Subject: Self-driving disinfection mist robot

Hello,

We disinfect clinics, schools and offices after hours. We need a self-driving robot that goes from room to room and sprays disinfectant as a mist. We expect to take 2,000 a year.

It should carry 12 L and give at least 2 L of mist an hour at its highest setting. The drops must be under 10 micrometres, so that they hang in the air and don't wet the desks. With the mist full on it must run for 2.8 hours on a charge. Our staff fill it from a jug and must be able to empty it into a bucket without tools. The liquids are water-based disinfectants. Someone will overfill it, and that must not reach the electrics.

It has to pass gaps of 500 mm and park under an 850 mm worktop. It meets ramps of 1:12 and door thresholds of 8 mm, and may drive at 0.3 m/s at most. It must stop before a stair, and it needs an emergency stop to ISO 13850. Staff must be able to push it by hand when it is switched off or flat. Some buildings have no lift, so one person must be able to carry it upstairs without tools, in loads of no more than 25 kg.

It will charge at docks that we already own. Two spring contacts touch the front of the robot, one each side of its middle, 32 mm above the floor. They give 29.4 V and 8 A.

Our maker is a plastics moulder with a small metal shop. Its tumbler takes only small parts, and assembly is by hand.

Regards,
Facilities purchasing

# The design

## What the rooms ask of it

I allow 28 kg empty, so 40 kg with 12 L. Three cases size the drive:

- **Ramp, full:** 40 × 9.81 × (0.083 + 0.02 for rolling) = 40 N.
- **Threshold, full:** the front castors must climb 8 mm.
- **Stair:** the robot must stop from 0.3 m/s before a wheel reaches the edge.

The dock's 29.4 V is seven lithium cells at 4.2 V, which fixes the supply at 25.2 V nominal.

## Choices that shape the layout

| Question | Chosen | Alternative | Why it loses |
|---|---|---|---|
| Where the mist is made | Cup above the liquid line, fed by a pump | Discs in the tank's floor | The discs want 35 mm of liquid; a full tank stands 236 mm deep |
| Driven wheels | Midway along the body | 100 mm further back | The front would sweep a 634 mm circle; now it is 457 mm |
| Wheel mounting | Sprung | Rigid | Front castors on an 8 mm threshold lift the middle by 4.6 mm, and the tyres with it |
| Body | Chassis and lift-off tank cabin | One piece | 28 kg is over the 25 kg load |

## Mist from a pool of constant depth

Ultrasonic discs at 1.7 MHz give drops of about 3 µm in water: 0.34 × (8πσ/ρf²)^⅓. Each makes 650 mL/h. Three give 1.95 L/h, just short, so there are four: 2.6 L/h.

The cup stands on a shelf in the tank at 495 mm, above the 12 L line at 476 mm. A 1.5 L/min pump feeds far more than the discs use, and the surplus runs back over a weir 35 mm above their faces. A 50 mm fan blows up a chimney that rises through the pool. A baffle stops large drops, and the mist leaves through an elbow and an oval cone. At an estimated 18 m³/h, the cone's 27 cm² mouth gives 1.9 m/s. This is to be tested.

Cone and elbow lift out as one, and the hole they leave is the filling hole.

## Where spilt liquid goes

The tank is stepped at the rear. Pumps and mist board sit in the dry bay under the step, the board beneath a stainless hood. At 14 L a standpipe overflows through a 16 mm hose. The cabin floor is a tray with kerbs round its openings. Both routes end in spouts that drop into pipes through the chassis.

The standpipe must not let mist out. A bell on the tank's lid dips 12 mm into a moat round it, against the fan's 100 Pa, or 10 mm of water. The moat only works while it is wet. Condensate and slosh are meant to keep it full; whether they do must be measured with the fan running, and if it dries out it needs a feed of its own.

## Wheels, springs and brakes

Each 140 mm hub motor rides in a carrier on two guide rods, with 11 mm of travel down and 10 up. Two springs of 1.5 mm wire have a rate of 0.73 N/mm each and are compressed by 36 mm, so they give 52.6 N. With the unit's own 2.2 kg, each tyre presses with 74 N. Four castors carry the rest.

| Each wheel | Needed | Available |
|---|---|---|
| 1:12 ramp, full | 40 N × 0.07 m / 2 = 1.4 N·m | 3 N·m rated |
| 8 mm threshold, full | 129 N × 0.07 m / 2 = 4.5 N·m | 7 N·m peak |
| Holding on the ramp | 32.6 N × 0.07 m / 2 = 1.1 N·m | 2 N·m brake |

The 129 N comes from the two front castors. The liquid's centre lies about 50 mm ahead of the driven wheels' axis, so they carry some 164 N together, times 0.785 for the angle of the edge on a 75 mm wheel. From a standstill that needs a grip of 129/148 = 0.87 between tyre and floor, so the robot has to take thresholds with a run-up. It must be at least 280 mm long: the creep after a start, described below, takes 200 mm, and speeding up from 0.1 to 0.3 m/s at 0.5 m/s² takes (0.3² − 0.1²) / (2 × 0.5) = 0.08 m more. The motors are direct drive, with no reducer. If a crest lifts the castors, each tyre carries 196 N, and the hollow 15 mm axle sees 196 N × 29.7 mm / 257 mm³ = 23 MPa where its clamping flat begins. Tripled for the notch at that corner it is 69 MPa, and normalised C45 yields at about 340.

The spring-applied brakes close within 30 ms and pull with 57 N. The full robot then stops in 9 + 32 = 41 mm. The front floor sensor is 92 mm ahead of a trailing castor's wheels, and 52 mm ahead just after reversing. On an edge that slants by 20° those 52 mm shrink to about 14, and to 10 while the castors swing round, too few for a stop that takes 41. The computer therefore holds the robot to 0.1 m/s for the first 200 mm after every start, reversal or turn on the spot. That is ten times the castors' trail of 20 mm, enough for them to swing round, and at this creep the robot stops in 3 + 4 = 7 mm.

## Pieces and how they are made

At 2,000 a year, moulds suit the large skins and wet parts. Laser cutting keeps the frame free of press tools.

| Pieces | Material | Process, and what it asks |
|---|---|---|
| Shells, base lid, barrel, deck, cabin floor, bezels, camera cover | ABS | Injection moulded; draft, rounded inner corners |
| Tank, chamber, their lids, cone, cone base, elbow | PP | Injection moulded; joined by welding or screws |
| Latches; level lens | Acetal; PC | Injection moulded |
| Bottom plate, frame deck, top plate, hatch | Steel S235 | Laser, powder coated |
| Castor brackets; board tray, battery strap | Steel S235; DC01 | Laser, bends where needed, zinc plated |
| Chamber frame, disc plate, drip hood, latch covers | Stainless 304 | Laser; the hood has four bends |
| Wheel carriers, guide blocks, axle caps | Aluminium 6061-T6 | Sawn bar, milled |
| Pillars, slot posts; guide rods, dowels | Steel 11SMnPb30; stainless 303 | Sawn or turned bar |
| Springs | Spring steel, stainless 304 | Coiled |
| Charging contacts; drain pipes | Brass C260; PVC | Rolled bar; sawn pipe |
| Gaskets, pad, film; plug | Foam, silicone, PET; silicone | Die cut; pressed |
| Four boards | FR4 | Etched, soldered |

The bottom plate is too large for the tumbler. Hands reach under it when the chassis is carried, so its lower edges are broken by 0.3 mm on the mill.

## Joining, sensing and wiring

Four dowels locate the cabin. The rear pair stands wider, so it seats one way round only. Two sprung latches click under the top plate. The dowels enter at full size 7 mm above the seat, and the floating connector meets at 5.8 mm.

The lidar looks out between base and cabin. Both front posts stand behind its axis, so its forward half is clear.

Motors, castors, battery, lidar, cameras, computer, driver, pumps, fan and discs are bought. Motor leads leave through the hollow axles. Leads that come down to the mist board hang in loops, so drips fall off before the plugs. Every 6 mm hose has a tie behind its barb's ridges.

## Building and servicing it

1. Build the bottom plate with castors and wheel units, then add the battery strap, tray, frame deck and shells.
2. Lower base lid, posts and top plate together. The battery goes in from below.
3. Seal chamber, discs and fan into the tank and test for leaks.
4. Mount mist board, tank and pumps on the cabin floor, plug in the board, then fit its hood.
5. Lower the barrel, screw on the deck, seat the cabin and drop in the cone.

For emptying, a plug drains the cup, and a second pump empties the tank through an 800 mm hose parked under the filling hole.

## Check against the brief

| Target | Verdict |
|---|---|
| 12 L | Met; overflow at 14 L |
| 2 L/h, drops under 10 µm | Not shown at the cone: the discs are rated for 2.6 L/h and the formula gives a mean of 3 µm, but baffle, elbow and cone may hold back no more than 0.6 L/h; output and largest drops must be measured at the mouth before release |
| 2.8 h | Missed: 529 Wh / 180 W = 2.9 h, but mist, computer and brakes draw about 195 W, which gives 2.7 h before any driving; the pack must grow until it holds 195 × 2.8 / 25.2 = 21.7 Ah when aged, plus what driving takes, still to be measured, and its bay with it, for which room between castors and board tray must still be found |
| Fill from a jug, empty into a bucket, no tools | Filling met, through a 150 × 116 mm hole; emptying partly met: about 0.3 L stays below the pump's port and must be tipped out; the tank's floor must fall to a well, with that port low in it |
| Overfilling | To be tested with a poured jug |
| 500 mm gap, 850 mm worktop | Met as drawn: 428 wide, 430 deep over the contacts, 761 high; the contact strip's width is still to be added |
| 1:12 ramp | Met on torque, with 2.1 of 3 N·m even when it starts there at 0.5 m/s²; that start needs a grip of (40 + 40 × 0.5) / 148 = 0.41, steady rolling 0.27 |
| 8 mm threshold | To be tested with a run-up of at least 280 mm; few floors give the 0.87 needed from a standstill |
| 0.3 m/s at most | Met: 41 rpm, limited by the driver |
| Stop before a stair | Met straight on with a grip of 0.4; met by sum on an edge that slants by 20°, just after reversing, where the creep needs 7 of the 10 mm; the creep, other slants and wet floors to be tested |
| ISO 13850 | Button at 605 mm, two channels; assessment still to be done |
| Push when off or flat | Missed in one case: if the battery's own protection has opened, the brakes stay shut; the release button needs replaceable cells of its own for their coils, the size to be worked out |
| 25 kg loads | Cabin met by estimate, about 6.4 kg dry; the chassis, under 22 kg as drawn, must be weighed again with the larger pack, brake cells and contact strip |
| Dock | Met in height: strips centred at 32 mm; plus is drawn on the robot's left, and the buyer must be asked whether the docks have it there; to be tried on a dock once the contact strip is on |
| 2,000 a year | Processes chosen for it |

Two more weak spots remain. There is no bumper, so low obstacles, feet among them, depend on the cameras. A contact strip round the base must trip the stop circuit without keeping the dock's contacts off the strips. It cannot give the whole 41 mm of the stop, since 428 + 2 × 41 = 510 mm would not pass the gap, so it must be soft enough to spare a foot, which has to be measured. The seals still need soaking in the customer's own liquids.

I have yet to work four changes into the model that follows: the larger pack, the tank floor that falls to a well, the brake cells and the contact strip. All four hold up its release.

design.py (build123d, millimetres) builds the pieces and their assembly, and ends with product, the parts list, where each made piece names the folder of its shop programs. Its other words: bodies: what moves as one, the first standing still; joins: how the copies of a body hold; joints: a tree, each at 0 in the pose drawn; after: joints that move first; holds_by: the pair that keeps a setting, or hand, or load; flexible: thin and springy; stops: copies that meet at the end of a range; rolls: how it runs on the floor; springs: their two ends; cables: drawn only; order: each copy with the way it comes from, and how far; show: about six seconds of the product at work; comes_out: pulls right out; along: threaded on before the wire is fixed; tube: a soft hose that may be pinched shut; carries: the load of its use; yearly: how many are made in a year; spec: the ratings, loads, sizes and flows of such a product; drives: what moves each axis; tools: tool points with their payload. Part 1 of 4:

FILE: design.py
"""Mist disinfection robot: a two-wheeled chassis, a 12 L tank cabin that latches onto it, and a lift-out spray cone. The front is -y."""

import math
from functools import cache

from build123d import *


# Plan: a square with bowed sides. Every outline shares these arc centres and is named by its half width.
SIDE_BACK = 95
CORNER_AT = 46
SIDE_ANGLE = math.degrees(math.atan2(CORNER_AT, SIDE_BACK + CORNER_AT))
CORNER_LESS = math.hypot(SIDE_BACK + CORNER_AT, CORNER_AT) - SIDE_BACK
FRONT, REAR, LEFT, RIGHT = -90, 90, 0, 180  # the way a place on the plan faces
DRAFT = 1
SLOPE = math.tan(math.radians(DRAFT))
COVE, THIN_COVE = 1.5, 1.25  # inside corners of moulded walls 3 and 2.5 thick
GATE_POCKET_W, GATE_POCKET_DEPTH = 5, 0.6  # room for a gate's vestige

# Holes: clearance for metric screws, pilots for thread-forming screws
CLEAR = {3: 3.4, 4: 4.5, 5: 5.5, 6: 6.6, 8: 8.4, 10: 10.5, 2.9: 3.3, 3.5: 4, 4.2: 4.8}
PILOT = {2.9: 2.3, 3.5: 2.8, 4.2: 3.3}
BOSS = {2.9: 6, 3.5: 7.2, 4.2: 8.6}
TAP_DRILL = {3: 2.5, 4: 3.3, 5: 4.2, 6: 5}
CLINCH = {3: 4.2, 4: 5.4, 5: 6.4}  # holes for self-clinching nuts
THREAD_DEPTH, THREAD_RUN_OUT, LEAD_IN = 14, 2, 0.5

# Base skin
SHELL_WALL = 3
SHELL_FOOT_Z, SHELL_BAND_Z, SHELL_TOP_Z = 20, 44, 148
SHELL_FOOT_HALF, SHELL_BAND_HALF, SHELL_BELLY_HALF, SHELL_TOP_HALF = 214, 213.75, 211.5, 206
SHELL_FLANGE_HALF = 184
SEAM_Y, SEAM_GAP = -43, 0.6
SHELL_SCREW_HALF = 190
FRONT_SCREW_FACINGS, REAR_SCREW_FACINGS = (-158, -115, -65, -22), (8, 65, 115, 172)
SEAM_LIP_HALF, SEAM_LIP_H = 201.5, 5  # stands behind the lid's seam and keeps liquid off the flange
LID_TOP_Z, LID_EDGE_HALF, LID_WALL = 165, 196, 2.5
LID_CROWN_HALF, LID_CROWN, LID_KERB_H = 60, 4, 4  # the lid falls outward
LID_SEAT_Z = 168  # level seats for the posts and the buttons
BEZEL_Z, BEZEL_HALF, BEZEL_LEAN = 112, 210.2, 5.4
BEZEL_W, BEZEL_H, BEZEL_T, BEZEL_LEDGE = 45, 40, 1.8, 3
BEZEL_FIELD, BEZEL_FIELD_DEPTH = 32, 0.4
CAMERA_LENS_D, CAMERA_SCREW_X, BEZEL_HOLE = 14, 14, 14.5
CAMERA_FACINGS = (FRONT, LEFT, RIGHT)
VENT_X, VENT_FROM_Y, VENT_COUNT, VENT_PITCH, VENT_W = 148, 145, 4, 6, 3
VENT_ROWS = ((48, 100), (112, 134))
CONTACT_Z, CONTACT_H, CONTACT_T, CONTACT_EDGE, CONTACT_SINK = 32, 20, 3, 1, 9
CONTACT_FROM, CONTACT_TO = -84.5, -28.5
CONTACT_SCREW_FACINGS = (-82.5, -32)
LUG_T, LUG_L, LUG_TUBE = 1.6, 14, 4.2
SLEEVE_D, SLEEVE_L, SLEEVE_HOLE, WASHER_T, SPRING_WASHER_T = 6.4, 3.2, 6.5, 1, 0.9  # the charging joint is clamped through metal alone
SCOOP_Z, SCOOP_HALF, SCOOP_LEDGE, SCOOP_TO = 73, 211.6, 2, -67  # a shallow scoop above each contact
BUTTON_X, BUTTON_Y, BUTTON_PAD_D = 17, 170, 33
DRAIN_HALF, DRAIN_FACINGS, DRAIN_D, DRAIN_BORE = 188, (32, 148), 20, 17  # the light posts at the rear of the slot: one takes the overflow, one the leaks
DRAIN_TOP_Z, DRAIN_SOCKET_Z, DRAIN_SOCKET_L, DRAIN_END_Z = 198, 162, 8, 18  # both are piped through the chassis to the floor
DRAIN_PIPE_L = DRAIN_SOCKET_Z - DRAIN_END_Z

# Cabin skin
BARREL_WALL = 3.5
BARREL_FOOT_Z, BARREL_SHOULDER_Z, BARREL_TOP_Z = 192, 625, 660
BARREL_FOOT_HALF, BARREL_SHOULDER_HALF, BARREL_TOP_HALF = 209, 188, 157
BARREL_FOOT_ROUND = 2.5
FLANK = Edge.make_tangent_arc((BARREL_FOOT_HALF, BARREL_FOOT_Z + BARREL_FOOT_ROUND), (-0.013, 1), (BARREL_SHOULDER_HALF, BARREL_SHOULDER_Z))
SHOULDER = Edge.make_tangent_arc(FLANK @ 1, FLANK % 1, (BARREL_TOP_HALF, BARREL_TOP_Z))
BULKHEAD_Z = 652
BARREL_SCREW_HALF, BARREL_SCREW_FACINGS = 147, range(0, 360, 60)
SPRUE_HOLE_Y, SPRUE_HOLE_D = 8, 8
COVER_W, COVER_FOOT_Z, COVER_T, COVER_GAP = 70, 496, 1.8, 0.4
COVER_DENT_W, COVER_DENT_Z, COVER_DENT_DEPTH = 50, (608, 628), 0.5
DEPTH_CAMERA_Z, WINDOW_W, WINDOW_H, DEPTH_SCREW_Y, DEPTH_BOSS_Z = 552, 20, 58, 38, -9
LENS_Z, LENS_W, LENS_H, LENS_FLANGE, LENS_SCREW_Y, LENS_BOSS_Z = 401, 14, 135, 4.5, 74, -13
STOP_FACING, STOP_Z, STOP_HOLE, STOP_STROKE, STOP_BEHIND = 12, 605, 16.25, 4, 19.5  # IEC 60947-5-1 panel hole, at ISO 13850's height
BARREL_RIB_FACINGS, BARREL_RIB_HALF, BARREL_RIB_T, BARREL_RIB_TOP_Z = range(15, 360, 30), 202, 1.6, 400  # they stand on the cabin floor's rim
GUTTER_HALF, GUTTER_H, GUTTER_DRAIN_FACINGS = 152, 4, (-150, -120, -60, -30)  # catches what runs into the deck's seam
DECK_T, DECK_GAP = 2.5, 0.8
SPRAY_Y = -70
FILL_W, FILL_D, COLLAR_H = 150, 116, 10
KEY_T, KEY_REACH = 2, 6  # lets the spray assembly in one way round only
PANEL_Y, FILM_W, FILM_D, FILM_T = 88, 130, 56, 0.2
PANEL_BOARD_W, PANEL_BOARD_D, PANEL_SCREW_X, PANEL_KEY_H, PANEL_KEY_GAP, PANEL_KEY_HOLE = 84, 40, 37, 8, 0.3, 14
PANEL_KEYS, PANEL_LAMPS = [(x, -5) for x in (-24, -8, 8, 24)], [(x, 10) for x in (-24, -8, 8, 24)]
DECK_SCREWS = [(s * x, SPRAY_Y + y) for s in (1, -1) for x, y in ((54, 64), (91, 0), (54, -64))]  # they draw the deck onto the tank's neck; under the cone
DECK_PEGS = [(x, PANEL_Y) for x in (58, -58)]
GROMMET_HOLE, GROMMET_BORE, GROMMET_PANEL, GROMMET_D = 12, 8, 3, 16
CONE_ROWS = ((0, 121, 78), (40, 91, 50), (68, 72.5, 32), (95, 58, 18))  # height, half width, half depth
CONE_WALL, CONE_GAP, CONE_BASE_T = 2.2, 3.5, 2
CONE_SEAT = (107, 68)
CONE_GATE_L = 2  # the pocket ends under the cone's foot, so that the weld runs all round

# Frame
BOTTOM_Z, PLATE_T, SHEET_T, THIN_T = 22, 3, 2, 1.5
BOTTOM_TOP_Z = BOTTOM_Z + PLATE_T
BOTTOM_HALF, EDGE_BREAK, ROD_HEAD_HOLE, DRAIN_HOLE = 210.4, 0.3, 10, DRAIN_D + 1
FRAME_DECK_Z, FRAME_DECK_HALF = 156, 197
FRAME_DECK_TOP_Z = FRAME_DECK_Z + SHEET_T
TOP_PLATE_Z, TOP_PLATE_HALF = 200, 172
CABIN_Z = TOP_PLATE_Z + PLATE_T
PILLAR_D, POST_D, POST_SPIGOT_D = 12, 16, 12
POST_L, POST_SPIGOT_L = TOP_PLATE_Z - FRAME_DECK_TOP_Z, LID_SEAT_Z - FRAME_DECK_TOP_Z
DOCK_Y, DOCK_W, DOCK_D, DOCK_SCREW_X = 60, 40, 14, 26
DOCK_NOSE, DOCK_FLOAT, DOCK_BUSH_D, DOCK_BUSH_L, DOCK_BUSH_HEAD = 6, 1, 4.6, 2.4, 0.8  # the dowels are in to their full size before the plug meets the socket
TRUNK_W, TRUNK_D, TRUNK_TOP_Z = 68, 28, TOP_PLATE_Z - 4
DOWELS = [(s * x, y) for s in (1, -1) for x, y in ((88, 132), (70, -135))]  # the rear pair stands wider, so the cabin seats one way round only
DOWEL_D, DOWEL_L, DOWEL_NOSE, DOWEL_SPIGOT_D, DOWEL_SPIGOT_L, DOWEL_THREAD = 10, 11, (6, 4), 7, 2.8, 8.5
POWER_WINDOW, COMPUTER_WINDOW = (0, 46, 196, 108), (74, -132, 52, 60)  # x, y, width, depth: every plug and the fuse are reached through the frame deck
CLIFF_HALF, CLIFF_FACINGS, CLIFF_L, CLIFF_NOSE = 200, (-42, FRONT, -138, REAR, 42, 138), 18, 8

# Castors and their brackets
CASTOR_X, CASTOR_Y, CASTOR_SWING, BRACKET_TURN = 85, 128, 123, 58
CASTOR_D, CASTOR_W, CASTOR_WHEEL_W, CASTOR_H, CASTOR_TRAIL, CASTOR_NOSE = 75, 43, 15, 86, 20, 25  # the hood's nose stays 20 above the floor
BRACKET_W, BRACKET_SPAN, BRACKET_L, BRACKET_SCREW_Y, BRACKET_BEND_R = 40, 126, 172, 78.5, 3
PILLAR_OFF, SPACER_OFF = 34, 28
BRACKET_H, BRACKET_TOP_Z = CASTOR_H - BOTTOM_TOP_Z, CASTOR_H + PLATE_T
PILLAR_L = FRAME_DECK_Z - BRACKET_TOP_Z
BRACKET_TOP_HOLES = [(0, 0, CLEAR[10]), (0, -PILLAR_OFF, CLEAR[6]), (0, SPACER_OFF, CLEAR[4])]
BRACKET_FOOT_HOLES = [(0, y, CLEAR[5]) for y in (BRACKET_SCREW_Y, -BRACKET_SCREW_Y)]

# Hub wheels and suspension
WHEEL_D, WHEEL_W, WHEEL_X = 140, 42, 160
WHEEL_Z = WHEEL_D / 2
HUB_D, HUB_BORE, HUB_W, HUB_WEB, HUB_BOSS_D = 122, 116, 38, 3, 40
STATOR_D, STATOR_STACK, STATOR_TEETH, STATOR_YOKE_D, TOOTH_W, MAGNETS, MAGNET_T = 107, 20, 27, 78, 4.5, 30, 1.5
AXLE_D, AXLE_FLAT, AXLE_BORE, AXLE_OUT = 15, 5.5, 7, 56
BEARING_D, BEARING_W, BEARING_ZS = 32, 9, (-21, 9)  # 6002, ISO 15
BRAKE_D, BRAKE_ZS, BRAKE_DISC_D, BRAKE_DISC_ZS, BRAKE_GAP = 66, (2, 15.5), 60, (11.8, 13.2), 0.15
GUIDE_X, ROD_Y, ROD_D, ROD_PLAY, BUSH_D, BUSH_L, BUSH_FLANGE = 120, 38, 10, 0.05, 12, 10, 1
BUSH_OVERSIZE = 0.09  # as sold; the reamed seat closes the bush to size
BLOCK_W, BLOCK_L, BLOCK_T, BLOCK_SOCKET, BLOCK_SCREW_Y = 25, 100, 12, 6, 26
CARRIER_Z, CARRIER_H, CLAMP_GAP = 59, 50, 1
CAP_W, CAP_L, CAP_T, CAP_SCREW_Y = 20, 44, 10, 14
CARRIER_AXLE_Z = WHEEL_Z - CARRIER_Z
CAP_RECESS = (CAP_L + 0.6, CARRIER_AXLE_Z - AXLE_FLAT + CLAMP_GAP)  # width, depth
RING_D, RING_H, BUFFER_D, BUFFER_H = 20, 10, 20, 25
LOWER_BLOCK_TOP_Z, UPPER_BLOCK_Z = BOTTOM_TOP_Z + BLOCK_T, FRAME_DECK_Z - BLOCK_T
ROD_L = UPPER_BLOCK_Z - LOWER_BLOCK_TOP_Z + 2 * BLOCK_SOCKET
SPRING_Z = CARRIER_Z + CARRIER_H  # on the carrier, centred by the flange of its bush
SPRING_D, SPRING_WIRE, SPRING_COILS, SPRING_FREE, SPRING_FITTED = 22, 1.5, 8, 71, UPPER_BLOCK_Z - SPRING_Z
DROOP = CARRIER_Z - BUSH_FLANGE - LOWER_BLOCK_TOP_Z - RING_H
BUMP = UPPER_BLOCK_Z - BUFFER_H - CARRIER_Z - CARRIER_H

# Battery and electronics
BATTERY_W, BATTERY_D, BATTERY_H, PAD_T, PAD_FITTED = 150, 120, 70, 10, 7
BATTERY_PLUG = (-7, 20)  # along its side, above its foot
HATCH_W, HATCH_D, HATCH_NOTCH = 212, 132, (-102, -17, 40)  # the notch: its far x, and from y to y
HATCH_SCREWS = [(x, y) for x in (92, -92) for y in (51, -51)]
STRAP_W, STRAP_SPAN, STRAP_L, STRAP_BEND_R = 60, 122, 164, 1.5
STRAP_SCREWS = [(x, y) for x in (18, -18) for y in (74, -74)]
STRAP_H = BATTERY_H + PAD_FITTED - PLATE_T
SPACER_L = 15
TRAY_Z, TRAY_W, TRAY_FRONT, TRAY_BACK = BRACKET_TOP_Z + SPACER_L, 164, -178, 160
TRAY_TOP_Z = TRAY_Z + SHEET_T
CLIP_REACH, CLIP_BORE, BATTERY_CLIP_YS, CHARGE_CLIP_Y = 8, 6, (30, 41), 70
STANDOFF_D, STANDOFF_L, BOARD_T, BOARD_CORNER, BOARD_HOLE = 4.2, 8, 1.6, 2, 3.2
BOARD_Z = TRAY_Z + STANDOFF_L
DRIVER_Y, DRIVER_W, DRIVER_D, DRIVER_H, DRIVER_HOLES = -59, 150, 97, 31, (140, 70)
COMPUTER_Y, COMPUTER_W, COMPUTER_D, COMPUTER_HOLES = -143, 90, 62, (82, 54)
POWER_Y, POWER_W, POWER_D, POWER_HOLES = 46, 160, 100, (150, 90)
SPEAKER_Y, SPEAKER_W, SPEAKER_CUT, SPEAKER_PITCH = 125, 52, 46, 42
LIDAR_Y, LIDAR_W, LIDAR_BASE_H, LIDAR_HEAD_D, LIDAR_H, LIDAR_PITCH, LIDAR_PLUG_Y = -149, 77, 14, 72, 34, 56, 24
LIDAR_CORNER, LIDAR_FOAM_T, LIDAR_FOAM_FITTED, LIDAR_FOAM_W = 11, 4, 2.7, 6
CONVERTER, CONVERTER_W, CONVERTER_D, CONVERTER_H, CONVERTER_EAR = (-62, 130), 74, 54, 32, 44  # hangs under the frame deck, which takes its heat

# Cabin floor, latches and dry bay
FLOOR_T, FLOOR_HALF, FLOOR_RIM_H = 3, 204.9, 18
FLOOR_TOP_Z = CABIN_Z + FLOOR_T
TANK_FEET = [(s * x, y) for s in (1, -1) for x, y in ((112, 8), (88, -88))]
TOWER_TOP_Z = 225
INLET_Y, INLET_L, INLET_W, INLET_PITCH, INLET_COUNT = 120, 40, 4, 8, 10
KERB_T, KERB_H, POST_HOLE = 1.8, 5, 14
SPILL_D, SPILL_BORE, SPILL_Z, SPILL_SOCKET_L, LIMBER = 14, 11, 194, 10, 12  # the floor is a tray; its two spouts end inside the light posts
LATCH_IN, LATCH_OUT, LATCH_W, LATCH_H, LATCH_T, LATCH_BITE, LATCH_TRAVEL, LATCH_TIP_Z = 156, 182, 16, 7.8, 3, 4, 5, 192.5
LATCH_PLAY, LATCH_GAP = 0.3, 0.7  # in its guide, under the top plate
LATCH_SEAT_X, LATCH_SCREW_X, LATCH_SCREW_Y, LATCH_COVER_L, LATCH_COVER_W = 198, 176, 15, 46, 40
LATCH_COVER_Z = FLOOR_TOP_Z + LATCH_H + LATCH_PLAY
LATCH_SPRING_D, LATCH_SPRING_WIRE, LATCH_SPRING_COILS, LATCH_SPRING_FREE = 7, 0.6, 8, 22
LATCH_SPRING_Z = FLOOR_TOP_Z + LATCH_H / 2
PLUG_FLANGE_Z = 214
MIST_Y, MIST_W, MIST_D, MIST_HOLES, MIST_Z = 125, 120, 90, (110, 80), 216
HOOD_Y, HOOD_Z, HOOD_D, HOOD_SPAN, HOOD_L, HOOD_H, HOOD_T, HOOD_BEND_R, HOOD_HOLES = 113, 212, 130, 128, 160, 46, 1, 1.5, (104, 148)  # roofs the mist board and the dock plug
HOOD_LIFT, LOOM, LOOM_PITCH = 48, (92, 181), 3  # the leads hang in two looms, between which the lifted hood passes
PUMP_X, PUMP_Y, PUMP_Z, PUMP_EAR, PUMP_H, PUMP_HEAD = 112, 96, 216, 24, 40, (36, 30)

# Tank and atomizing chamber
TANK_WALL, TANK_FLOOR_Z, TANK_TOP_Z, TANK_HALF, TANK_ROUND = 3, 237, 632, 156, 6
TANK_TOP_HALF = TANK_HALF + (TANK_TOP_Z - TANK_FLOOR_Z - TANK_ROUND) * SLOPE
TANK_FLANGE_HALF, TANK_SCREW_HALF, TANK_SCREW_FACINGS = 174, 169, [90 * q + off for q in range(4) for off in (-7, 7, 45)]
SCALLOP_HALF, SCALLOP_R = 167, 30  # the depth camera and the stop button pass the flange when the barrel is lifted
STEP_Y, SHELF_Z, FILL_LINE_Z, FILL_LEDGE = 35, 495, 476, 0.6
STEP_RIB_XS, STEP_RIB_H = (-93, 93), 100
PORT_Z, PORT_D, PROBE_X, PROBE_ZS = 248, 8, -132, (266.5, 300.5, FILL_LINE_Z)  # 1.3, 3 and 12 L
PROBE_THREAD, PROBE_TAIL = 10, 11
PORT_Y = STEP_Y + 4
SUCTION_L = PUMP_Y - PUMP_HEAD[1] / 2 - 2 - PORT_Y
INLET_Z = PORT_Z - (PORT_Y - STEP_Y + SUCTION_L / 2) * SLOPE
RISER, BARB_D, BARB_BORE, BARB_L, BARB_FLANGE, TIE_AT = (-104, 60), 7.2, 3.8, 16, 2, 6  # the ridges stretch the hose by a fifth, and its tie lies behind them
HOSE_D, HOSE_BORE, HOSE_BEND_R = 9, 6, 28
PARK_Z, PARK_FORK_X, PARK_END_X, PARK_LOOP = 614, -88, -48, (-120, -10, 290)  # the drain hose hangs in a loop, its end in view under the filling hole
OVERFLOW, OVERFLOW_Z, OVERFLOW_D = (119, 67), 515, 19.4  # 14 L; below the chamber's weir and its chimney
OVERFLOW_PORT_D, OVERFLOW_BARB_D, OVERFLOW_BORE, OVERFLOW_BARB_L = 16, 17.8, 12.5, 22
MOAT_D, MOAT_H, BELL_D, BELL_GAP, TRAP_WALL = 48, 17, 31, 5, 1.5  # a bell trap: 12 of liquid hold back the mist, against the fan's 10
SPILL_HOSE_D, SPILL_HOSE_BORE, SPILL_HOSE_BEND_R = 20, 16, 80
GASKET_T, GASKET_FITTED, GASKET_W = 2, 1.6, 5
LID_FOAM_T, LID_FOAM_FITTED, NECK_FOAM_T, NECK_FOAM_FITTED = 3, 2, 4, 2.7  # closed-cell EPDM
TANK_LID_Z, TANK_LID_T, LID_RIB_H = TANK_TOP_Z + LID_FOAM_FITTED, 3, 10
NECK_W, NECK_D, NECK_TOP_Z = FILL_W + 8, FILL_D + 8, BARREL_TOP_Z - DECK_T - NECK_FOAM_FITTED
CHAMBER_Y, CHAMBER_W, CHAMBER_D, CHAMBER_R, CHAMBER_H, CHAMBER_WALL = 93, 170, 102, 25, 127, 2.5
CHAMBER_FLOOR, DISC_PLATE_H = 12, 4  # heights in the chamber count from the shelf
CHAMBER_END_SCREWS = [(x, y) for x in (77, -77) for y in (14, -14)]
CHAMBER_SIDE_SCREWS = [(s * x, y) for s in (1, -1) for x, y in ((22, -43), (60, -43), (34, 43), (62, 43))]
CHAMBER_SCREWS = CHAMBER_END_SCREWS + CHAMBER_SIDE_SCREWS
CHAMBER_FRAME_W, CHAMBER_FRAME_D, CHAMBER_FRAME_Y = 176, 108, 2  # backs the shelf under the whole gasket
CHAMBER_EAR_X = 93
DISC_PLATE_W, DISC_PLATE_D = 138, 70
DISC_X, DISC_Y, DISC_SCREW_OFF, DISC_SCREW_Y = 50, 17, 13, 28
DISCS = [(x, y) for x in (DISC_X, -DISC_X) for y in (DISC_Y, -DISC_Y)]
DISC_D, DISC_T, SEAL_D, SEAL_H, SEAL_BORE = 20, 1.3, 26, 5.8, 16
DISC_SCREWS = [(DISC_X, 0), (-DISC_X, 0)] + [(x + s * DISC_SCREW_OFF, math.copysign(DISC_SCREW_Y, y)) for x, y in DISCS for s in (1, -1)]  # three round each disc
CHIMNEY_Y, CHIMNEY_D, CHIMNEY_H = 17, 47, 90
DRIP_RING_D, DRIP_RING_H = 58, 25
FAN_S, FAN_T, FAN_PITCH, FAN_HUB, FAN_BLADES = 50, 15, 40, 25, 7
FEED, FEED_SEAT_H, CHAMBER_PROBE = (14, -27), -4, (-14, -27)
POOL_DEPTH, WEIR_X, WEIR_W, WEIR_H = 35, 46, 22, 10
DISC_H = (DISC_PLATE_H + PLATE_T + CHAMBER_FLOOR) / 2
WEIR_SILL = DISC_H + DISC_T / 2 + POOL_DEPTH  # the pool's depth counts from the discs' faces
BUNG_X, BUNG_H, BUNG_D, BUNG_BOSS = -46, 20, 10, 6
OUTLET_H, OUTLET_BORE, OUTLET_MOUTH_Y, CRADLE_L = 91, 52, -14, 12
BAFFLE_Y, BAFFLE_W, BAFFLE_FOOT = -18, 80, 62
ELBOW_D, ELBOW_SUMP, ELBOW_WALL, SPOUT_D, SPOUT_GAP, DRIP_D = 59, 32, 2.2, 50, 1, 4  # the spout ends inside the filling hole's outline
CONE_BASE_Z = BARREL_TOP_Z + CONE_GAP
OUTLET_Z = SHELF_Z + OUTLET_H

# Plugs on the boards, from each board's middle
POWER_PLUGS = {"battery": (-60, -10), "driver": (-42, -17), "cabin": (-29, -17), "charge": (-42, 38), "computer": (62, 14), "stop": (16, 44), "start": (42, 44), "release": (-20, 44),
               "left brake": (64, -41), "right brake": (-64, -41), "enable": (21, -44), **{f"cliff {k}": at for k, at in enumerate(((8, -44), (-5, -44), (-18, -44), (0, 44), (74, 30), (-74, 30)), 1)}}
MIST_PLUGS = {"dock": (-10, -25), "feed": (55, -8), "drain": (-55, -8), "fan": (26, -39), "light": (-55, 24), "panel": (55, 24),
              **{f"disc {k}": (x, 39) for k, x in enumerate((36, 12, -36, -12), 1)}, **{f"probe {k}": (x, -39) for k, x in enumerate((-43, -31, -19, 6), 1)}}
PANEL_PLUG, LIGHT_PLUG = (0, -15), (0, -62)

UP = (Align.CENTER, Align.CENTER, Align.MIN)
DOWN = (Align.CENTER, Align.CENTER, Align.MAX)
SIDES = (1, -1)


# The plan and the skin

def spot(half, facing):
    """The point of an outline that faces that way."""
    quarter = round(facing / 90)
    off = facing - 90 * quarter
    centre, radius = ((-SIDE_BACK, 0), half + SIDE_BACK) if abs(off) <= SIDE_ANGLE else ((CORNER_AT, math.copysign(CORNER_AT, off)), half - CORNER_LESS)
    return (Vector(*centre) + Vector(radius, 0).rotate(Axis.Z, off)).rotate(Axis.Z, 90 * quarter)


def spots(half, facings):
    return [tuple(spot(half, facing))[:2] for facing in facings]


def grid(pitches, x=0, y=0):
    return [(x + i * pitches[0] / 2, y + k * pitches[1] / 2) for i in SIDES for k in SIDES]


def plan(half):
    turns = [90 * q + a for q in range(4) for a in (-SIDE_ANGLE, SIDE_ANGLE)] + [360 - SIDE_ANGLE]
    return Face(Wire([Edge.make_three_point_arc(spot(half, a), spot(half, (a + b) / 2), spot(half, b)) for a, b in zip(turns, turns[1:])]))


def section(*steps):
    """Edges through steps (half, z); a step of four numbers is an arc through its first pair to its second."""
    at = lambda p: Vector(p[0], 0, p[1])
    return [Edge.make_three_point_arc(at(a[-2:]), at(b[:2]), at(b[2:])) if len(b) == 4 else Edge.make_line(at(a[-2:]), at(b)) for a, b in zip(steps, steps[1:])]


def back(steps):
    """The same steps, walked the other way."""
    return [steps[-1][-2:], *((b[:2] if len(b) == 4 else ()) + a[-2:] for a, b in zip(steps[-2::-1], steps[:0:-1]))]


def cove(before, corner, after, radius):
    """The two steps that round a section's corner, which lies between two other points."""
    corner = Vector(corner)
    a, b = ((Vector(point) - corner).normalized() for point in (before, after))
    half = math.radians(a.get_angle(b)) / 2
    start, end = (corner + way * radius / math.tan(half) for way in (a, b))
    middle = corner + (a + b).normalized() * (radius / math.sin(half) - radius)
    return [(start.X, start.Y), (middle.X, middle.Y, end.X, end.Y)]


def round_plan(*steps):
    """A section revolved round the plan's eight arcs. An open section is closed by a flat face at each end."""
    edges = section(*steps)
    side, corner = Axis((-SIDE_BACK, 0, 0), (0, 0, 1)), Axis((CORNER_AT, CORNER_AT, 0), (0, 0, 1))
    quarter = [Face.revolve(e.rotate(side, turn), arc, axis) for e in edges for turn, arc, axis in ((-SIDE_ANGLE, 2 * SIDE_ANGLE, side), (SIDE_ANGLE, 90 - 2 * SIDE_ANGLE, corner))]
    faces = [face.rotate(Axis.Z, 90 * q) for q in range(4) for face in quarter]
    if steps[0] != steps[-1][-2:]:
        faces += [plan(half).moved(Location((0, 0, z))) for half, z in (steps[0], steps[-1][-2:])]
    return Solid(Shell(faces)).fix().clean()


def plan_ring(inner, outer, root, tip):
    """A rib that runs round the plan, with draft on both flanks."""
    lean = abs(tip - root) * SLOPE
    return round_plan((inner, root), (inner + lean, tip), (outer - lean, tip), (outer, root), (inner, root))


def under(edge, t, depth):
    point = edge @ t + (edge % t).rotate(Axis.Z, 90) * depth
    return (point.X, point.Y)


def barrel_skin(depth, end=1.0):
    """The barrel's section, so deep under its skin, from the foot to that share of the shoulder."""
    return [(BARREL_FOOT_HALF - depth, (FLANK @ 0).Y), under(FLANK, 0.5, depth) + under(FLANK, 1, depth), under(SHOULDER, end / 2, depth) + under(SHOULDER, end, depth)]


def shell_skin(depth, top=SHELL_TOP_Z):
    """The base's section, so deep under its skin."""
    belly_z = (SHELL_BAND_Z + SHELL_TOP_Z) / 2
    top_half = SHELL_TOP_HALF + (SHELL_TOP_Z - top) * 0.13
    return [(SHELL_FOOT_HALF - depth, SHELL_FOOT_Z), (SHELL_BAND_HALF - depth, SHELL_BAND_Z), (SHELL_BELLY_HALF - depth, belly_z, top_half - depth, top)]


def barrel_layer(outer, inner, facing):
    """What lies between two depths under the barrel's skin, on the side that faces that way."""
    side = Axis((-SIDE_BACK, 0, 0), (0, 0, 1))
    strip = Face(Wire(section(*barrel_skin(outer), *back(barrel_skin(inner)), barrel_skin(outer)[0])))
    return Solid.revolve(strip.rotate(side, -SIDE_ANGLE), 2 * SIDE_ANGLE, side).rotate(Axis.Z, facing)


def outward(facing, lean=0):
    return Vector(math.cos(math.radians(lean)), 0, math.sin(math.radians(lean))).rotate(Axis.Z, facing)


def on_skin(half, facing, z, lean=0):
    """A plane on the skin: z points out, y up."""
    return Plane(spot(half, facing) + Vector(0, 0, z), x_dir=outward(facing + 90), z_dir=outward(facing, lean))


def on_barrel(facing, z):
    point = FLANK.intersect(Axis((0, z, 0), (1, 0, 0)))[0]
    way = FLANK.tangent_at(Vector(point))
    return on_skin(point.X, facing, z, math.degrees(math.atan2(-way.X, way.Y)))


def on_step(x, z):
    """A plane on the dry face of the tank's step wall."""
    return Plane((x, STEP_Y + (z - TANK_FLOOR_Z) * SLOPE, z), x_dir=(-1, 0, 0), z_dir=outward(REAR, -DRAFT))


def slab(x0, x1, y0, y1, z0, z1):
    return Solid.make_box(x1 - x0, y1 - y0, z1 - z0, Plane((x0, y0, z0)))


class Boss(BasePartObject):
    """A round boss or core pin along z, d across at its tip, with draft toward its root."""

    def __init__(self, d, root, tip, draft=DRAFT, mode=Mode.ADD):
        high = abs(tip - root)
        super().__init__(Solid.make_cone(d / 2 + high * math.tan(math.radians(draft)), d / 2, high, Plane((0, 0, root), z_dir=(0, 0, tip - root))), mode=mode)


class Round(BasePartObject):
    """A plain cylinder between two heights."""

    def __init__(self, d, z0, z1, mode=Mode.ADD):
        super().__init__(Solid.make_cylinder(d / 2, abs(z1 - z0), Plane((0, 0, min(z0, z1)))), mode=mode)


class Bore(Round):
    def __init__(self, d, z0, z1):
        super().__init__(d, z0, z1, Mode.SUBTRACT)


class Pilot(Boss):
    """The cored hole for a thread-forming screw, with draft from its wide end."""

    def __init__(self, screw, wide, narrow):
        super().__init__(PILOT[screw] - 0.1, wide, narrow, 0.6 * DRAFT, Mode.SUBTRACT)


class Tapped(BasePartObject):
    """A blind metric thread along z, with the drilled run-out beyond it."""

    def __init__(self, d, mouth, depth):
        plane = Plane((0, 0, mouth), z_dir=(0, 0, depth))
        super().__init__(Solid.make_cylinder(d / 2, abs(depth), plane) + Solid.make_cylinder(TAP_DRILL[d] / 2, abs(depth) + THREAD_RUN_OUT, plane), mode=Mode.SUBTRACT)


class Rib(BasePartObject):
    """A straight rib from a to b, t thick at its root, with half a degree of draft."""

    def __init__(self, a, b, t, root, tip):
        a, b = Vector(*a, root), Vector(*b, root)
        high, lean = tip - root, abs(tip - root) * SLOPE / 2
        foot = Plane((a + b) / 2, x_dir=b - a, z_dir=(0, 0, 1))
        super().__init__(Solid.make_loft([Wire.make_rect((b - a).length, t, foot), Wire.make_rect((b - a).length - 2 * lean, t - 2 * lean, foot.offset(high))], ruled=True))


class Barb(BasePartObject):
    """A hose tail along z for a hose of that bore: a plain neck for the tie, then two ridges, d across."""

    def __init__(self, bore, d, root, tip):
        neck, ridge, step = bore / 2 + 0.1, d / 2, (tip - root) / 4
        corners = ((0, 0), (neck, 0), (neck, 2), (ridge, 2), (neck, 3), (ridge, 3), (neck - 0.3, 4), (0, 4))
        super().__init__(Solid.revolve(Face(Wire.make_polygon([(r, 0, root + k * step) for r, k in corners])), 360, Axis.Z))


# Places

CASTOR_PLACES = [Location((0, 0, 0), (0, 0, turn)) * Location((s * CASTOR_X, CASTOR_Y, 0), (0, 0, s * BRACKET_TURN)) for turn in (0, 180) for s in SIDES]


def on_brackets(y):
    return [tuple((place * Location((0, y, 0))).position)[:2] for place in CASTOR_PLACES]


CASTORS, PILLARS, SPACERS = on_brackets(0), on_brackets(-PILLAR_OFF), on_brackets(SPACER_OFF)
BRACKET_SCREWS = [p for pair in zip(on_brackets(BRACKET_SCREW_Y), on_brackets(-BRACKET_SCREW_Y)) for p in pair]
RODS, BLOCK_SCREWS, CAP_SCREWS = (grid((2 * GUIDE_X, 2 * y)) for y in (ROD_Y, BLOCK_SCREW_Y, CAP_SCREW_Y))
SHELL_SCREWS = spots(SHELL_SCREW_HALF, FRONT_SCREW_FACINGS + REAR_SCREW_FACINGS)
BARREL_SCREWS, TANK_SCREWS = spots(BARREL_SCREW_HALF, BARREL_SCREW_FACINGS), spots(TANK_SCREW_HALF, TANK_SCREW_FACINGS)
DOCK_SCREWS = [(s * DOCK_SCREW_X, DOCK_Y) for s in SIDES]
DRIVER_SCREWS, SPEAKER_SCREWS = grid(DRIVER_HOLES, y=DRIVER_Y), grid((SPEAKER_PITCH, SPEAKER_PITCH), y=SPEAKER_Y)
STANDOFFS = grid(POWER_HOLES, y=POWER_Y) + grid(COMPUTER_HOLES, y=COMPUTER_Y)
LIDAR_SCREWS, MIST_SCREWS = grid((LIDAR_PITCH, LIDAR_PITCH), y=LIDAR_Y), grid(MIST_HOLES, y=MIST_Y)
PUMP_SCREWS = [(s * PUMP_X + e * PUMP_EAR, PUMP_Y) for s in SIDES for e in SIDES]
LATCH_SCREWS, FAN_SCREWS = grid((2 * LATCH_SCREW_X, 2 * LATCH_SCREW_Y)), grid((FAN_PITCH, FAN_PITCH), y=CHIMNEY_Y)
BEZELS = [on_skin(BEZEL_HALF, facing, BEZEL_Z, BEZEL_LEAN).offset(-BEZEL_T) for facing in CAMERA_FACINGS]
CLIFFS, HOOD_SCREWS = spots(CLIFF_HALF, CLIFF_FACINGS), grid(HOOD_HOLES[::-1], y=HOOD_Y)
SCALLOPS, DRAINS = spots(SCALLOP_HALF + SCALLOP_R, (FRONT, STOP_FACING)), spots(DRAIN_HALF, DRAIN_FACINGS)
SPILL, BUTTONS = DRAINS[0], [(s * BUTTON_X, BUTTON_Y) for s in SIDES]
CONVERTER_SCREWS = [(CONVERTER[0] + s * CONVERTER_EAR, CONVERTER[1]) for s in SIDES]
CONTACT_SCREWS = [on_skin(SHELL_FOOT_HALF, facing, CONTACT_Z) for facing in (*CONTACT_SCREW_FACINGS, *(-180 - f for f in CONTACT_SCREW_FACINGS))]
COVER_PLANE, LENS_PLANE, STOP_SEAT = on_barrel(FRONT, DEPTH_CAMERA_Z), on_barrel(RIGHT, LENS_Z), on_barrel(STOP_FACING, STOP_Z)
PANEL_BOARD_Z = BARREL_TOP_Z - FILM_T - PANEL_KEY_GAP - PANEL_KEY_H - BOARD_T


# Base skin

@cache
def base_band():
    flange_z = SHELL_TOP_Z - SHELL_WALL
    lip = [(SEAM_LIP_HALF + out, SHELL_TOP_Z + up) for out, up in ((0.9, 0), (0.8, SEAM_LIP_H), (-0.8, SEAM_LIP_H), (-0.9, 0))]
    brink, (corner, *wall) = (SHELL_FLANGE_HALF + 0.1, flange_z), back(shell_skin(SHELL_WALL, flange_z))
    below = shell_skin(SHELL_WALL, flange_z - COVE)[-1][-2:]
    return round_plan(*shell_skin(0), *lip, (SHELL_FLANGE_HALF, SHELL_TOP_Z), brink, *cove(brink, corner, below, COVE), *wall, shell_skin(0)[0])


def camera_window(k):
    """The stepped opening for camera bezel k, as its level slide forms it."""
    way = outward(CAMERA_FACINGS[k])
    with BuildPart() as window:
        with BuildSketch(BEZELS[k]):
            RectangleRounded(BEZEL_W + 0.5, BEZEL_H + 0.5, 4.2)
        extrude(amount=120, dir=way)
        with BuildSketch(BEZELS[k]):
            RectangleRounded(BEZEL_W - 2 * BEZEL_LEDGE, BEZEL_H - 2 * BEZEL_LEDGE, 2)
        extrude(amount=-5, dir=way)
    return window.part


def vent_slots(side):
    """One group of vents, as the slide that draws to the rear forms it."""
    with BuildPart() as slots:
        with BuildSketch(Plane.XZ.offset(-VENT_FROM_Y)):
            for low, high in VENT_ROWS:
                with Locations((side * VENT_X, (low + high) / 2)), GridLocations(VENT_PITCH, 0, VENT_COUNT, 1):
                    SlotOverall(high - low, VENT_W, rotation=90)
        extrude(amount=-140)
    return slots.part


def scoop():
    """Above the left contact: it ends in a step at the contact's outer end, and runs out toward the middle."""
    steps = ((SHELL_BAND_HALF, SHELL_BAND_Z), (SCOOP_HALF, SCOOP_Z), (SHELL_FOOT_HALF, SCOOP_Z + 2 * SCOOP_LEDGE), (SHELL_FOOT_HALF, SHELL_BAND_Z))
    end = Face(Wire.make_polygon([spot(half, SCOOP_TO) + Vector(0, 0, z) for half, z in steps]))
    return Solid.revolve(end, CONTACT_TO - SCOOP_TO, Axis((CORNER_AT, -CORNER_AT, 0), (0, 0, 1))) + Solid.extrude(end, outward(SCOOP_TO - 90) * 40)


def make_front_shell(drilled=True):
    with BuildPart() as shell:
        add(base_band())
        split(bisect_by=Plane.XZ.offset(-SEAM_Y + SEAM_GAP / 2), keep=Keep.TOP)
        with Locations(*spots(SHELL_SCREW_HALF, FRONT_SCREW_FACINGS)):
            Boss(BOSS[3.5], SHELL_TOP_Z, FRAME_DECK_Z)
            Pilot(3.5, FRAME_DECK_Z, SHELL_TOP_Z - 4)
        add([camera_window(0), scoop(), scoop().mirror(Plane.YZ)], mode=Mode.SUBTRACT)
        if drilled:
            with Locations(*CONTACT_SCREWS):
                Bore(SLEEVE_HOLE, -5, 1)
    return shell.part


def make_rear_shell():
    with BuildPart() as shell:
        add(base_band())
        split(bisect_by=Plane.XZ.offset(-SEAM_Y - SEAM_GAP / 2), keep=Keep.BOTTOM)
        with Locations(*spots(SHELL_SCREW_HALF, REAR_SCREW_FACINGS)):
            Boss(BOSS[3.5], SHELL_TOP_Z, FRAME_DECK_Z)
            Pilot(3.5, FRAME_DECK_Z, SHELL_TOP_Z - 4)
        with Locations(*DRAINS):
            Bore(DRAIN_D + 2, SHELL_TOP_Z - SHELL_WALL - 1, SHELL_TOP_Z)
        add([camera_window(1), camera_window(2), *[vent_slots(s) for s in SIDES]], mode=Mode.SUBTRACT)
    return shell.part


def lid_skin(depth):
    radius = SHELL_TOP_HALF - 0.4 - LID_EDGE_HALF
    centre_z, r = LID_TOP_Z - radius, radius - depth
    return [(SHELL_TOP_HALF - depth, SHELL_TOP_Z + 0.3), (LID_EDGE_HALF + r, centre_z), (LID_EDGE_HALF + r / math.sqrt(2), centre_z + r / math.sqrt(2), LID_EDGE_HALF, centre_z + r),
            (LID_CROWN_HALF, centre_z + r + LID_CROWN)]


def round_lidar(gap):
    """The outline that lies so far outside the lidar's base, about its middle."""
    return RectangleRounded(LIDAR_W + 2 * gap, LIDAR_W + 2 * gap, LIDAR_CORNER + gap, mode=Mode.PRIVATE)


def make_base_lid():
    under_z, crown_z, lip_z = LID_TOP_Z - LID_WALL, LID_TOP_Z + LID_CROWN, FRAME_DECK_TOP_Z + LIDAR_FOAM_FITTED
    with BuildPart() as kerb:  # leads spills round the lidar's hole
        with BuildSketch(Plane((0, LIDAR_Y, LID_TOP_Z - 1))):
            add(round_lidar(1 + KERB_T))
        extrude(amount=LID_CROWN + LID_KERB_H, taper=DRAFT)
        add(Pos(0, 0, LID_KERB_H) * round_plan(*lid_skin(0)), mode=Mode.INTERSECT)
    with BuildPart() as lip:  # presses on the lidar's gasket
        with BuildSketch(Plane((0, LIDAR_Y, lip_z))):
            add(round_lidar(1 + KERB_T))
        extrude(amount=LID_SEAT_Z - lip_z, taper=-DRAFT)
        add(round_plan(*lid_skin(LID_WALL / 2)), mode=Mode.INTERSECT)
    with BuildPart() as trunk:  # for the harness; its root is rounded into a foot that is level with the crown
        with BuildSketch(Plane((0, DOCK_Y, crown_z))):
            RectangleRounded(TRUNK_W + 2 + 2 * COVE, TRUNK_D + 2 + 2 * COVE, 9 + COVE)
        extrude(amount=LID_SEAT_Z - crown_z)
        with BuildSketch(Plane((0, DOCK_Y, crown_z))):
            RectangleRounded(TRUNK_W + 2, TRUNK_D + 2, 9)
        extrude(amount=TRUNK_TOP_Z - crown_z, taper=DRAFT)
        fillet(trunk.edges(Select.LAST).group_by(Axis.Z)[0], THIN_COVE)
    with BuildPart() as lid:
        add([round_plan(*lid_skin(0)), kerb.part])
        with BuildSketch(Plane((0, BUTTON_Y, LID_SEAT_Z))):  # pad for the buttons
            SlotCenterToCenter(2 * BUTTON_X, BUTTON_PAD_D)
        extrude(amount=LID_TOP_Z - LID_SEAT_Z, taper=-DRAFT)
        add(round_plan(*lid_skin(LID_WALL)), mode=Mode.SUBTRACT)
        with BuildSketch(Plane((0, BUTTON_Y, under_z))):
            SlotCenterToCenter(2 * BUTTON_X, BUTTON_PAD_D - 2 * LID_WALL)
        extrude(amount=LID_SEAT_Z - LID_TOP_Z, taper=DRAFT, mode=Mode.SUBTRACT)
        add(lip.part)
        with Locations(*PILLARS):  # sleeves that stand on the frame deck
            Boss(POST_D, LID_TOP_Z, FRAME_DECK_TOP_Z)
            Boss(POST_D + 1, LID_TOP_Z, LID_SEAT_Z)
            Boss(POST_SPIGOT_D + 0.3, LID_SEAT_Z, FRAME_DECK_TOP_Z, mode=Mode.SUBTRACT)
        with Locations(*DRAINS):  # the drains' mouths, and under them the sockets of their pipes
            Boss(DRAIN_D, under_z + 1, DRAIN_TOP_Z, DRAFT / 2)
            Boss(DRAIN_D + 4, under_z + 1, DRAIN_SOCKET_Z - DRAIN_SOCKET_L)
            Boss(DRAIN_BORE - 0.6, DRAIN_TOP_Z, DRAIN_SOCKET_Z, DRAFT / 2, mode=Mode.SUBTRACT)
            Boss(DRAIN_D + 0.1, DRAIN_SOCKET_Z - DRAIN_SOCKET_L, DRAIN_SOCKET_Z, mode=Mode.SUBTRACT)
        add(trunk.part)
        with BuildSketch(Plane((0, DOCK_Y, LID_TOP_Z))):
            RectangleRounded(TRUNK_W - 2, TRUNK_D - 2, 7)
        extrude(amount=TRUNK_TOP_Z - LID_TOP_Z, taper=DRAFT, mode=Mode.SUBTRACT)
        with BuildSketch(Plane((0, LIDAR_Y, lip_z))):
            add(round_lidar(0.8))
        extrude(amount=LID_TOP_Z + LID_CROWN + LID_KERB_H - lip_z, taper=-DRAFT, mode=Mode.SUBTRACT)
        with Locations(*BUTTONS):
            Bore(16.2, under_z, LID_SEAT_Z)
    return lid.part


def make_lidar_gasket():
    """It hugs the lidar's base, and is squeezed between the frame deck and the lid."""
    with BuildPart() as gasket:
        with BuildSketch():
            add(round_lidar(LIDAR_FOAM_W - 0.5))
            add(round_lidar(-0.5), mode=Mode.SUBTRACT)
        extrude(amount=LIDAR_FOAM_T)
    return gasket.part


def make_drain_pipe():
    with BuildPart() as pipe:
        Round(DRAIN_D, 0, DRAIN_PIPE_L)
        Bore(DRAIN_BORE, 0, DRAIN_PIPE_L)
    return pipe.part

def make_camera_bezel(drilled=True):
    with BuildPart() as bezel:
        with BuildSketch():
            RectangleRounded(BEZEL_W, BEZEL_H, 4)
            with Locations((-9, 13), (0, 13), (9, 13), (-5, -13), (5, -13)):  # infrared lamps shine through
                Circle(1.6, mode=Mode.SUBTRACT)
        extrude(amount=BEZEL_T)
        with BuildSketch(Plane.XY.offset(BEZEL_T)):  # a frame stands round the lens' field
            RectangleRounded(BEZEL_FIELD, BEZEL_FIELD, 3)
        extrude(amount=-BEZEL_FIELD_DEPTH, mode=Mode.SUBTRACT)
        if drilled:
            Bore(BEZEL_HOLE, 0, BEZEL_T)
        with Locations(*[(s * CAMERA_SCREW_X, 0) for s in SIDES]):
            Boss(BOSS[2.9], 0, -9)
            Pilot(2.9, -9, 0)
    return bezel.part


def make_charging_contact():
    """Origin on the robot's axis, at the strip's middle height."""
    joint = FRONT + SIDE_ANGLE
    with BuildPart() as contact:
        for start, end, centre in ((CONTACT_FROM, joint, (0, SIDE_BACK, 0)), (joint, CONTACT_TO, (CORNER_AT, -CORNER_AT, 0))):
            with BuildSketch(Plane(spot(SHELL_FOOT_HALF + CONTACT_T / 2, start), x_dir=outward(start), z_dir=outward(start - 90))):
                RectangleRounded(CONTACT_T, CONTACT_H, CONTACT_EDGE)
            revolve(axis=Axis(centre, (0, 0, 1)), revolution_arc=end - start)
        with Locations(*[on_skin(SHELL_FOOT_HALF + CONTACT_T, facing, 0) for facing in CONTACT_SCREW_FACINGS]):
            CounterSinkHole(CLEAR[4] / 2, CONTACT_SINK / 2, depth=CONTACT_T + 1, counter_sink_angle=90)
    return contact.part


# Frame: every plate lies on z = 0

def make_bottom_plate(chamfered=True):
    with BuildPart() as plate:
        with BuildSketch():
            add(plan(BOTTOM_HALF))
            with Locations(*CASTORS):
                Circle(CASTOR_SWING / 2, mode=Mode.SUBTRACT)
            with GridLocations(2 * (WHEEL_X + WHEEL_W / 2), 0, 2, 1):  # open to the edge: a wheel is drawn out sideways
                RectangleRounded(2 * WHEEL_W + 8, WHEEL_D - 12, 6, mode=Mode.SUBTRACT)
            RectangleRounded(BATTERY_W + 2, BATTERY_D + 2, 10, mode=Mode.SUBTRACT)  # the battery goes in from below
            far, low, high = HATCH_NOTCH
            with Locations((far / 2, (low + high) / 2)):  # its plug and lead
                RectangleRounded(-far, high - low, 6, mode=Mode.SUBTRACT)
        extrude(amount=PLATE_T)
        with Locations(*RODS):  # the heads of the rod screws locate the guide blocks
            Bore(ROD_HEAD_HOLE, 0, PLATE_T)
        with Locations(*DRAINS):
            Bore(DRAIN_HOLE, 0, PLATE_T)
        if chamfered:  # hands reach under it when the chassis is carried
            chamfer(plate.faces().sort_by(Axis.Z)[0].edges(), EDGE_BREAK)
        with Locations(*BLOCK_SCREWS, *BRACKET_SCREWS, *STRAP_SCREWS):
            Bore(CLEAR[5], 0, PLATE_T)
        with Locations(*CAP_SCREWS):  # a key reaches the axle caps' screws from below
            Bore(CLEAR[5], 0, PLATE_T)
        with Locations(*CLIFFS):
            Bore(CLEAR[8], 0, PLATE_T)
        with Locations(*HATCH_SCREWS):
            Bore(CLINCH[5], 0, PLATE_T)
    return plate.part


def make_battery_hatch():
    with BuildPart() as hatch:
        with BuildSketch():
            RectangleRounded(HATCH_W, HATCH_D, 10)
            with Locations(*HATCH_SCREWS):
                Circle(CLEAR[5] / 2, mode=Mode.SUBTRACT)
        extrude(amount=SHEET_T)
    return hatch.part


def make_frame_deck():
    with BuildPart() as deck:
        with BuildSketch():
            add(plan(FRAME_DECK_HALF))
            for x, y, w, d in (POWER_WINDOW, COMPUTER_WINDOW):
                with Locations(*{(x, y), (-x, y)}):
                    RectangleRounded(w, d, 12, mode=Mode.SUBTRACT)
            with Locations((0, BUTTON_Y)):
                SlotCenterToCenter(2 * BUTTON_X, 26, mode=Mode.SUBTRACT)
            with Locations(*[Location(spot(FRAME_DECK_HALF, facing), facing) for facing in DRAIN_FACINGS]):  # notches for the drain pipes
                SlotCenterToCenter(2 * (FRAME_DECK_HALF - DRAIN_HALF), DRAIN_D + 6, mode=Mode.SUBTRACT)
        extrude(amount=SHEET_T)
        for d, places in ((CLEAR[6], PILLARS), (11, RODS), (CLEAR[5], BLOCK_SCREWS), (CLEAR[3.5], SHELL_SCREWS), (CLEAR[3], LIDAR_SCREWS), (CLINCH[4], CONVERTER_SCREWS), (16, [(0, LIDAR_Y + LIDAR_PLUG_Y)])):
            with Locations(*places):
                Bore(d, 0, SHEET_T)
    return deck.part


def make_top_plate():
    with BuildPart() as plate:
        with BuildSketch():
            add(plan(TOP_PLATE_HALF))
            with Locations((0, DOCK_Y)):
                RectangleRounded(DOCK_W + 2 * DOCK_FLOAT, DOCK_D + 2 * DOCK_FLOAT, 2, mode=Mode.SUBTRACT)
            with Locations((0, INLET_Y)):  # air for the mist fan
                RectangleRounded(INLET_COUNT * INLET_PITCH + 4, INLET_L + 4, 6, mode=Mode.SUBTRACT)
            with Locations((0, -35)):
                RectangleRounded(110, 90, 20, mode=Mode.SUBTRACT)
        extrude(amount=PLATE_T)
        for d, places in ((CLEAR[6], PILLARS), (DOWEL_D + 1, DOWELS), (3, DOCK_SCREWS)):
            with Locations(*places):
                Bore(d, 0, PLATE_T)
    return plate.part


def make_board_tray():
    with BuildPart() as tray:
        with BuildSketch():
            with Locations((0, (TRAY_FRONT + TRAY_BACK) / 2)):
                RectangleRounded(TRAY_W, TRAY_BACK - TRAY_FRONT, 10)
        extrude(amount=SHEET_T)
        for d, places in ((CLEAR[4], SPACERS), (STANDOFF_D, STANDOFFS), (CLINCH[4], DRIVER_SCREWS), (CLINCH[3], SPEAKER_SCREWS), (SPEAKER_CUT, [(0, SPEAKER_Y)])):
            with Locations(*places):
                Bore(d, 0, SHEET_T)
    return tray.part


def hat(length, span, height, t, radius):
    """The section of a hat-shaped bracket in the YZ plane: feet on z = 0, span and height inside."""
    with BuildSketch(Plane.YZ) as profile:
        with BuildLine():
            leg = (span + t) / 2
            FilletPolyline((-length / 2, t / 2), (-leg, t / 2), (-leg, height + t / 2), (leg, height + t / 2), (leg, t / 2), (length / 2, t / 2), radius=radius + t / 2)
        trace(line_width=t)
    return profile.sketch


def make_castor_bracket():
    with BuildPart() as bracket:
        extrude(hat(BRACKET_L, BRACKET_SPAN, BRACKET_H, PLATE_T, BRACKET_BEND_R), amount=BRACKET_W / 2, both=True)
        for x, y, d in BRACKET_TOP_HOLES + BRACKET_FOOT_HOLES:
            with Locations((x, y)):
                Bore(d, 0, BRACKET_H + PLATE_T)
    return bracket.part


def make_battery_strap():
    with BuildPart() as strap:
        extrude(hat(STRAP_L, STRAP_SPAN, STRAP_H, THIN_T, STRAP_BEND_R), amount=STRAP_W / 2, both=True)
        with Locations(*STRAP_SCREWS):
            Bore(CLEAR[5], 0, THIN_T)
    return strap.part


def make_battery_pad():
    with BuildPart() as pad:
        with BuildSketch():
            RectangleRounded(STRAP_W, BATTERY_D - 10, 5)
        extrude(amount=PAD_T)
    return pad.part


def tapped_bar(d, length, thread):
    """A round bar on z = 0, chamfered and tapped at both ends."""
    with BuildPart() as bar:
        Round(d, 0, length)
        chamfer(bar.edges().filter_by(GeomType.CIRCLE), LEAD_IN)
        Tapped(thread, 0, THREAD_DEPTH)
        Tapped(thread, length, -THREAD_DEPTH)
    return bar.part


def make_pillar():
    return tapped_bar(PILLAR_D, PILLAR_L, 6)


def make_slot_post():
    with BuildPart() as post:
        Round(POST_SPIGOT_D, 0, POST_SPIGOT_L)
        Round(POST_D, POST_SPIGOT_L, POST_L)
        rims = post.edges().filter_by(GeomType.CIRCLE).sort_by(Axis.Z)
        chamfer([rims[0], rims[-1]], LEAD_IN)
        Bore(CLEAR[6], 0, POST_L)
    return post.part


# Suspension

def make_guide_rod():
    return tapped_bar(ROD_D - ROD_PLAY, ROD_L, 5)


def make_guide_block():
    """Its back lies on z = 0; the same block serves below and above."""
    with BuildPart() as block:
        Box(BLOCK_W, BLOCK_L, BLOCK_T, align=UP)
        with Locations(*[(0, s * ROD_Y, BLOCK_T) for s in SIDES]):
            CounterSinkHole(ROD_D / 2, ROD_D / 2 + LEAD_IN, depth=BLOCK_SOCKET, counter_sink_angle=90)
            Bore(CLEAR[5], -BLOCK_T, 0)
        with Locations(*[(0, s * BLOCK_SCREW_Y) for s in SIDES]):
            Bore(5, 0, BLOCK_T)  # M5
        with Locations(*[(0, s * CAP_SCREW_Y) for s in SIDES]):  # for the key that slackens the axle cap
            Bore(CLEAR[5], 0, BLOCK_T)
        Bore(6, 0, BLOCK_T)  # M6, for the bump stop
    return block.part


def make_wheel_carrier():
    """Its underside lies on z = 0; the axle runs along x."""
    with BuildPart() as carrier:
        Box(BLOCK_W, BLOCK_L, CARRIER_H, align=UP)
        for face in (Plane.XY.offset(CARRIER_H), Plane.XY.rotated((180, 0, 0))):
            with Locations(face), Locations(*[(0, s * ROD_Y) for s in SIDES]):
                CounterSinkHole(BUSH_D / 2, BUSH_D / 2 + LEAD_IN, depth=CARRIER_H, counter_sink_angle=90)
        with Locations(Location((BLOCK_W / 2, 0, CARRIER_AXLE_Z), (0, 90, 0))):
            CounterSinkHole(AXLE_D / 2, AXLE_D / 2 + LEAD_IN, depth=BLOCK_W, counter_sink_angle=90)
        Box(BLOCK_W, *CAP_RECESS, align=UP, mode=Mode.SUBTRACT)
        with Locations(*[(0, s * CAP_SCREW_Y) for s in SIDES]):
            Tapped(6, CAP_RECESS[1], THREAD_DEPTH)
    return carrier.part


def make_axle_cap():
    with BuildPart() as cap:
        with BuildSketch():
            Rectangle(CAP_W, CAP_L)
            with GridLocations(0, 2 * CAP_SCREW_Y, 1, 2):
                Circle(CLEAR[6] / 2, mode=Mode.SUBTRACT)
        extrude(amount=CAP_T)
    return cap.part


def coil(d, wire, length):
    with BuildPart() as spring:
        Round(d, 0, length)
        Bore(d - 2 * wire, 0, length)
    return spring.part


def make_wheel_spring():
    return coil(SPRING_D, SPRING_WIRE, SPRING_FITTED)


def make_guide_bush():
    with BuildPart() as bush:
        Round(BUSH_D + BUSH_OVERSIZE, BUSH_FLANGE - BUSH_L, 0)
        chamfer(bush.edges().sort_by(Axis.Z)[0], LEAD_IN)
        Round(18, 0, BUSH_FLANGE)
        Bore(ROD_D, -BUSH_L, BUSH_FLANGE)
    return bush.part


def make_droop_ring():
    with BuildPart() as ring:
        Round(RING_D, 0, RING_H)
        Bore(ROD_D - 0.4, 0, RING_H)
    return ring.part


def make_bump_stop():
    with BuildPart() as stop:
        Round(BUFFER_D, -BUFFER_H, 0)
        fillet(stop.edges().sort_by(Axis.Z)[0], 3)
        Round(6, 0, 10)
    return stop.part


# Hub motor, a bought unit: origin in the wheel's middle, z along the axle and outward

def make_motor_axle():
    with BuildPart() as axle:
        Round(AXLE_D, -AXLE_OUT, BEARING_ZS[1] + BEARING_W)
        chamfer(axle.edges().sort_by(Axis.Z)[0], 1)
        with Locations((AXLE_FLAT + 2, 0, GUIDE_X - WHEEL_X)):  # the cap bears on this flat and locates the axle by its shoulders
            Box(4, AXLE_D, CAP_W + 0.6, mode=Mode.SUBTRACT)
        Bore(AXLE_BORE, -AXLE_OUT, -2)
        with Locations(Location((0, 0, -6), (0, -90, 0))):  # the leads come out of the bore
            Bore(AXLE_BORE - 1, 0, AXLE_D)
    return axle.part
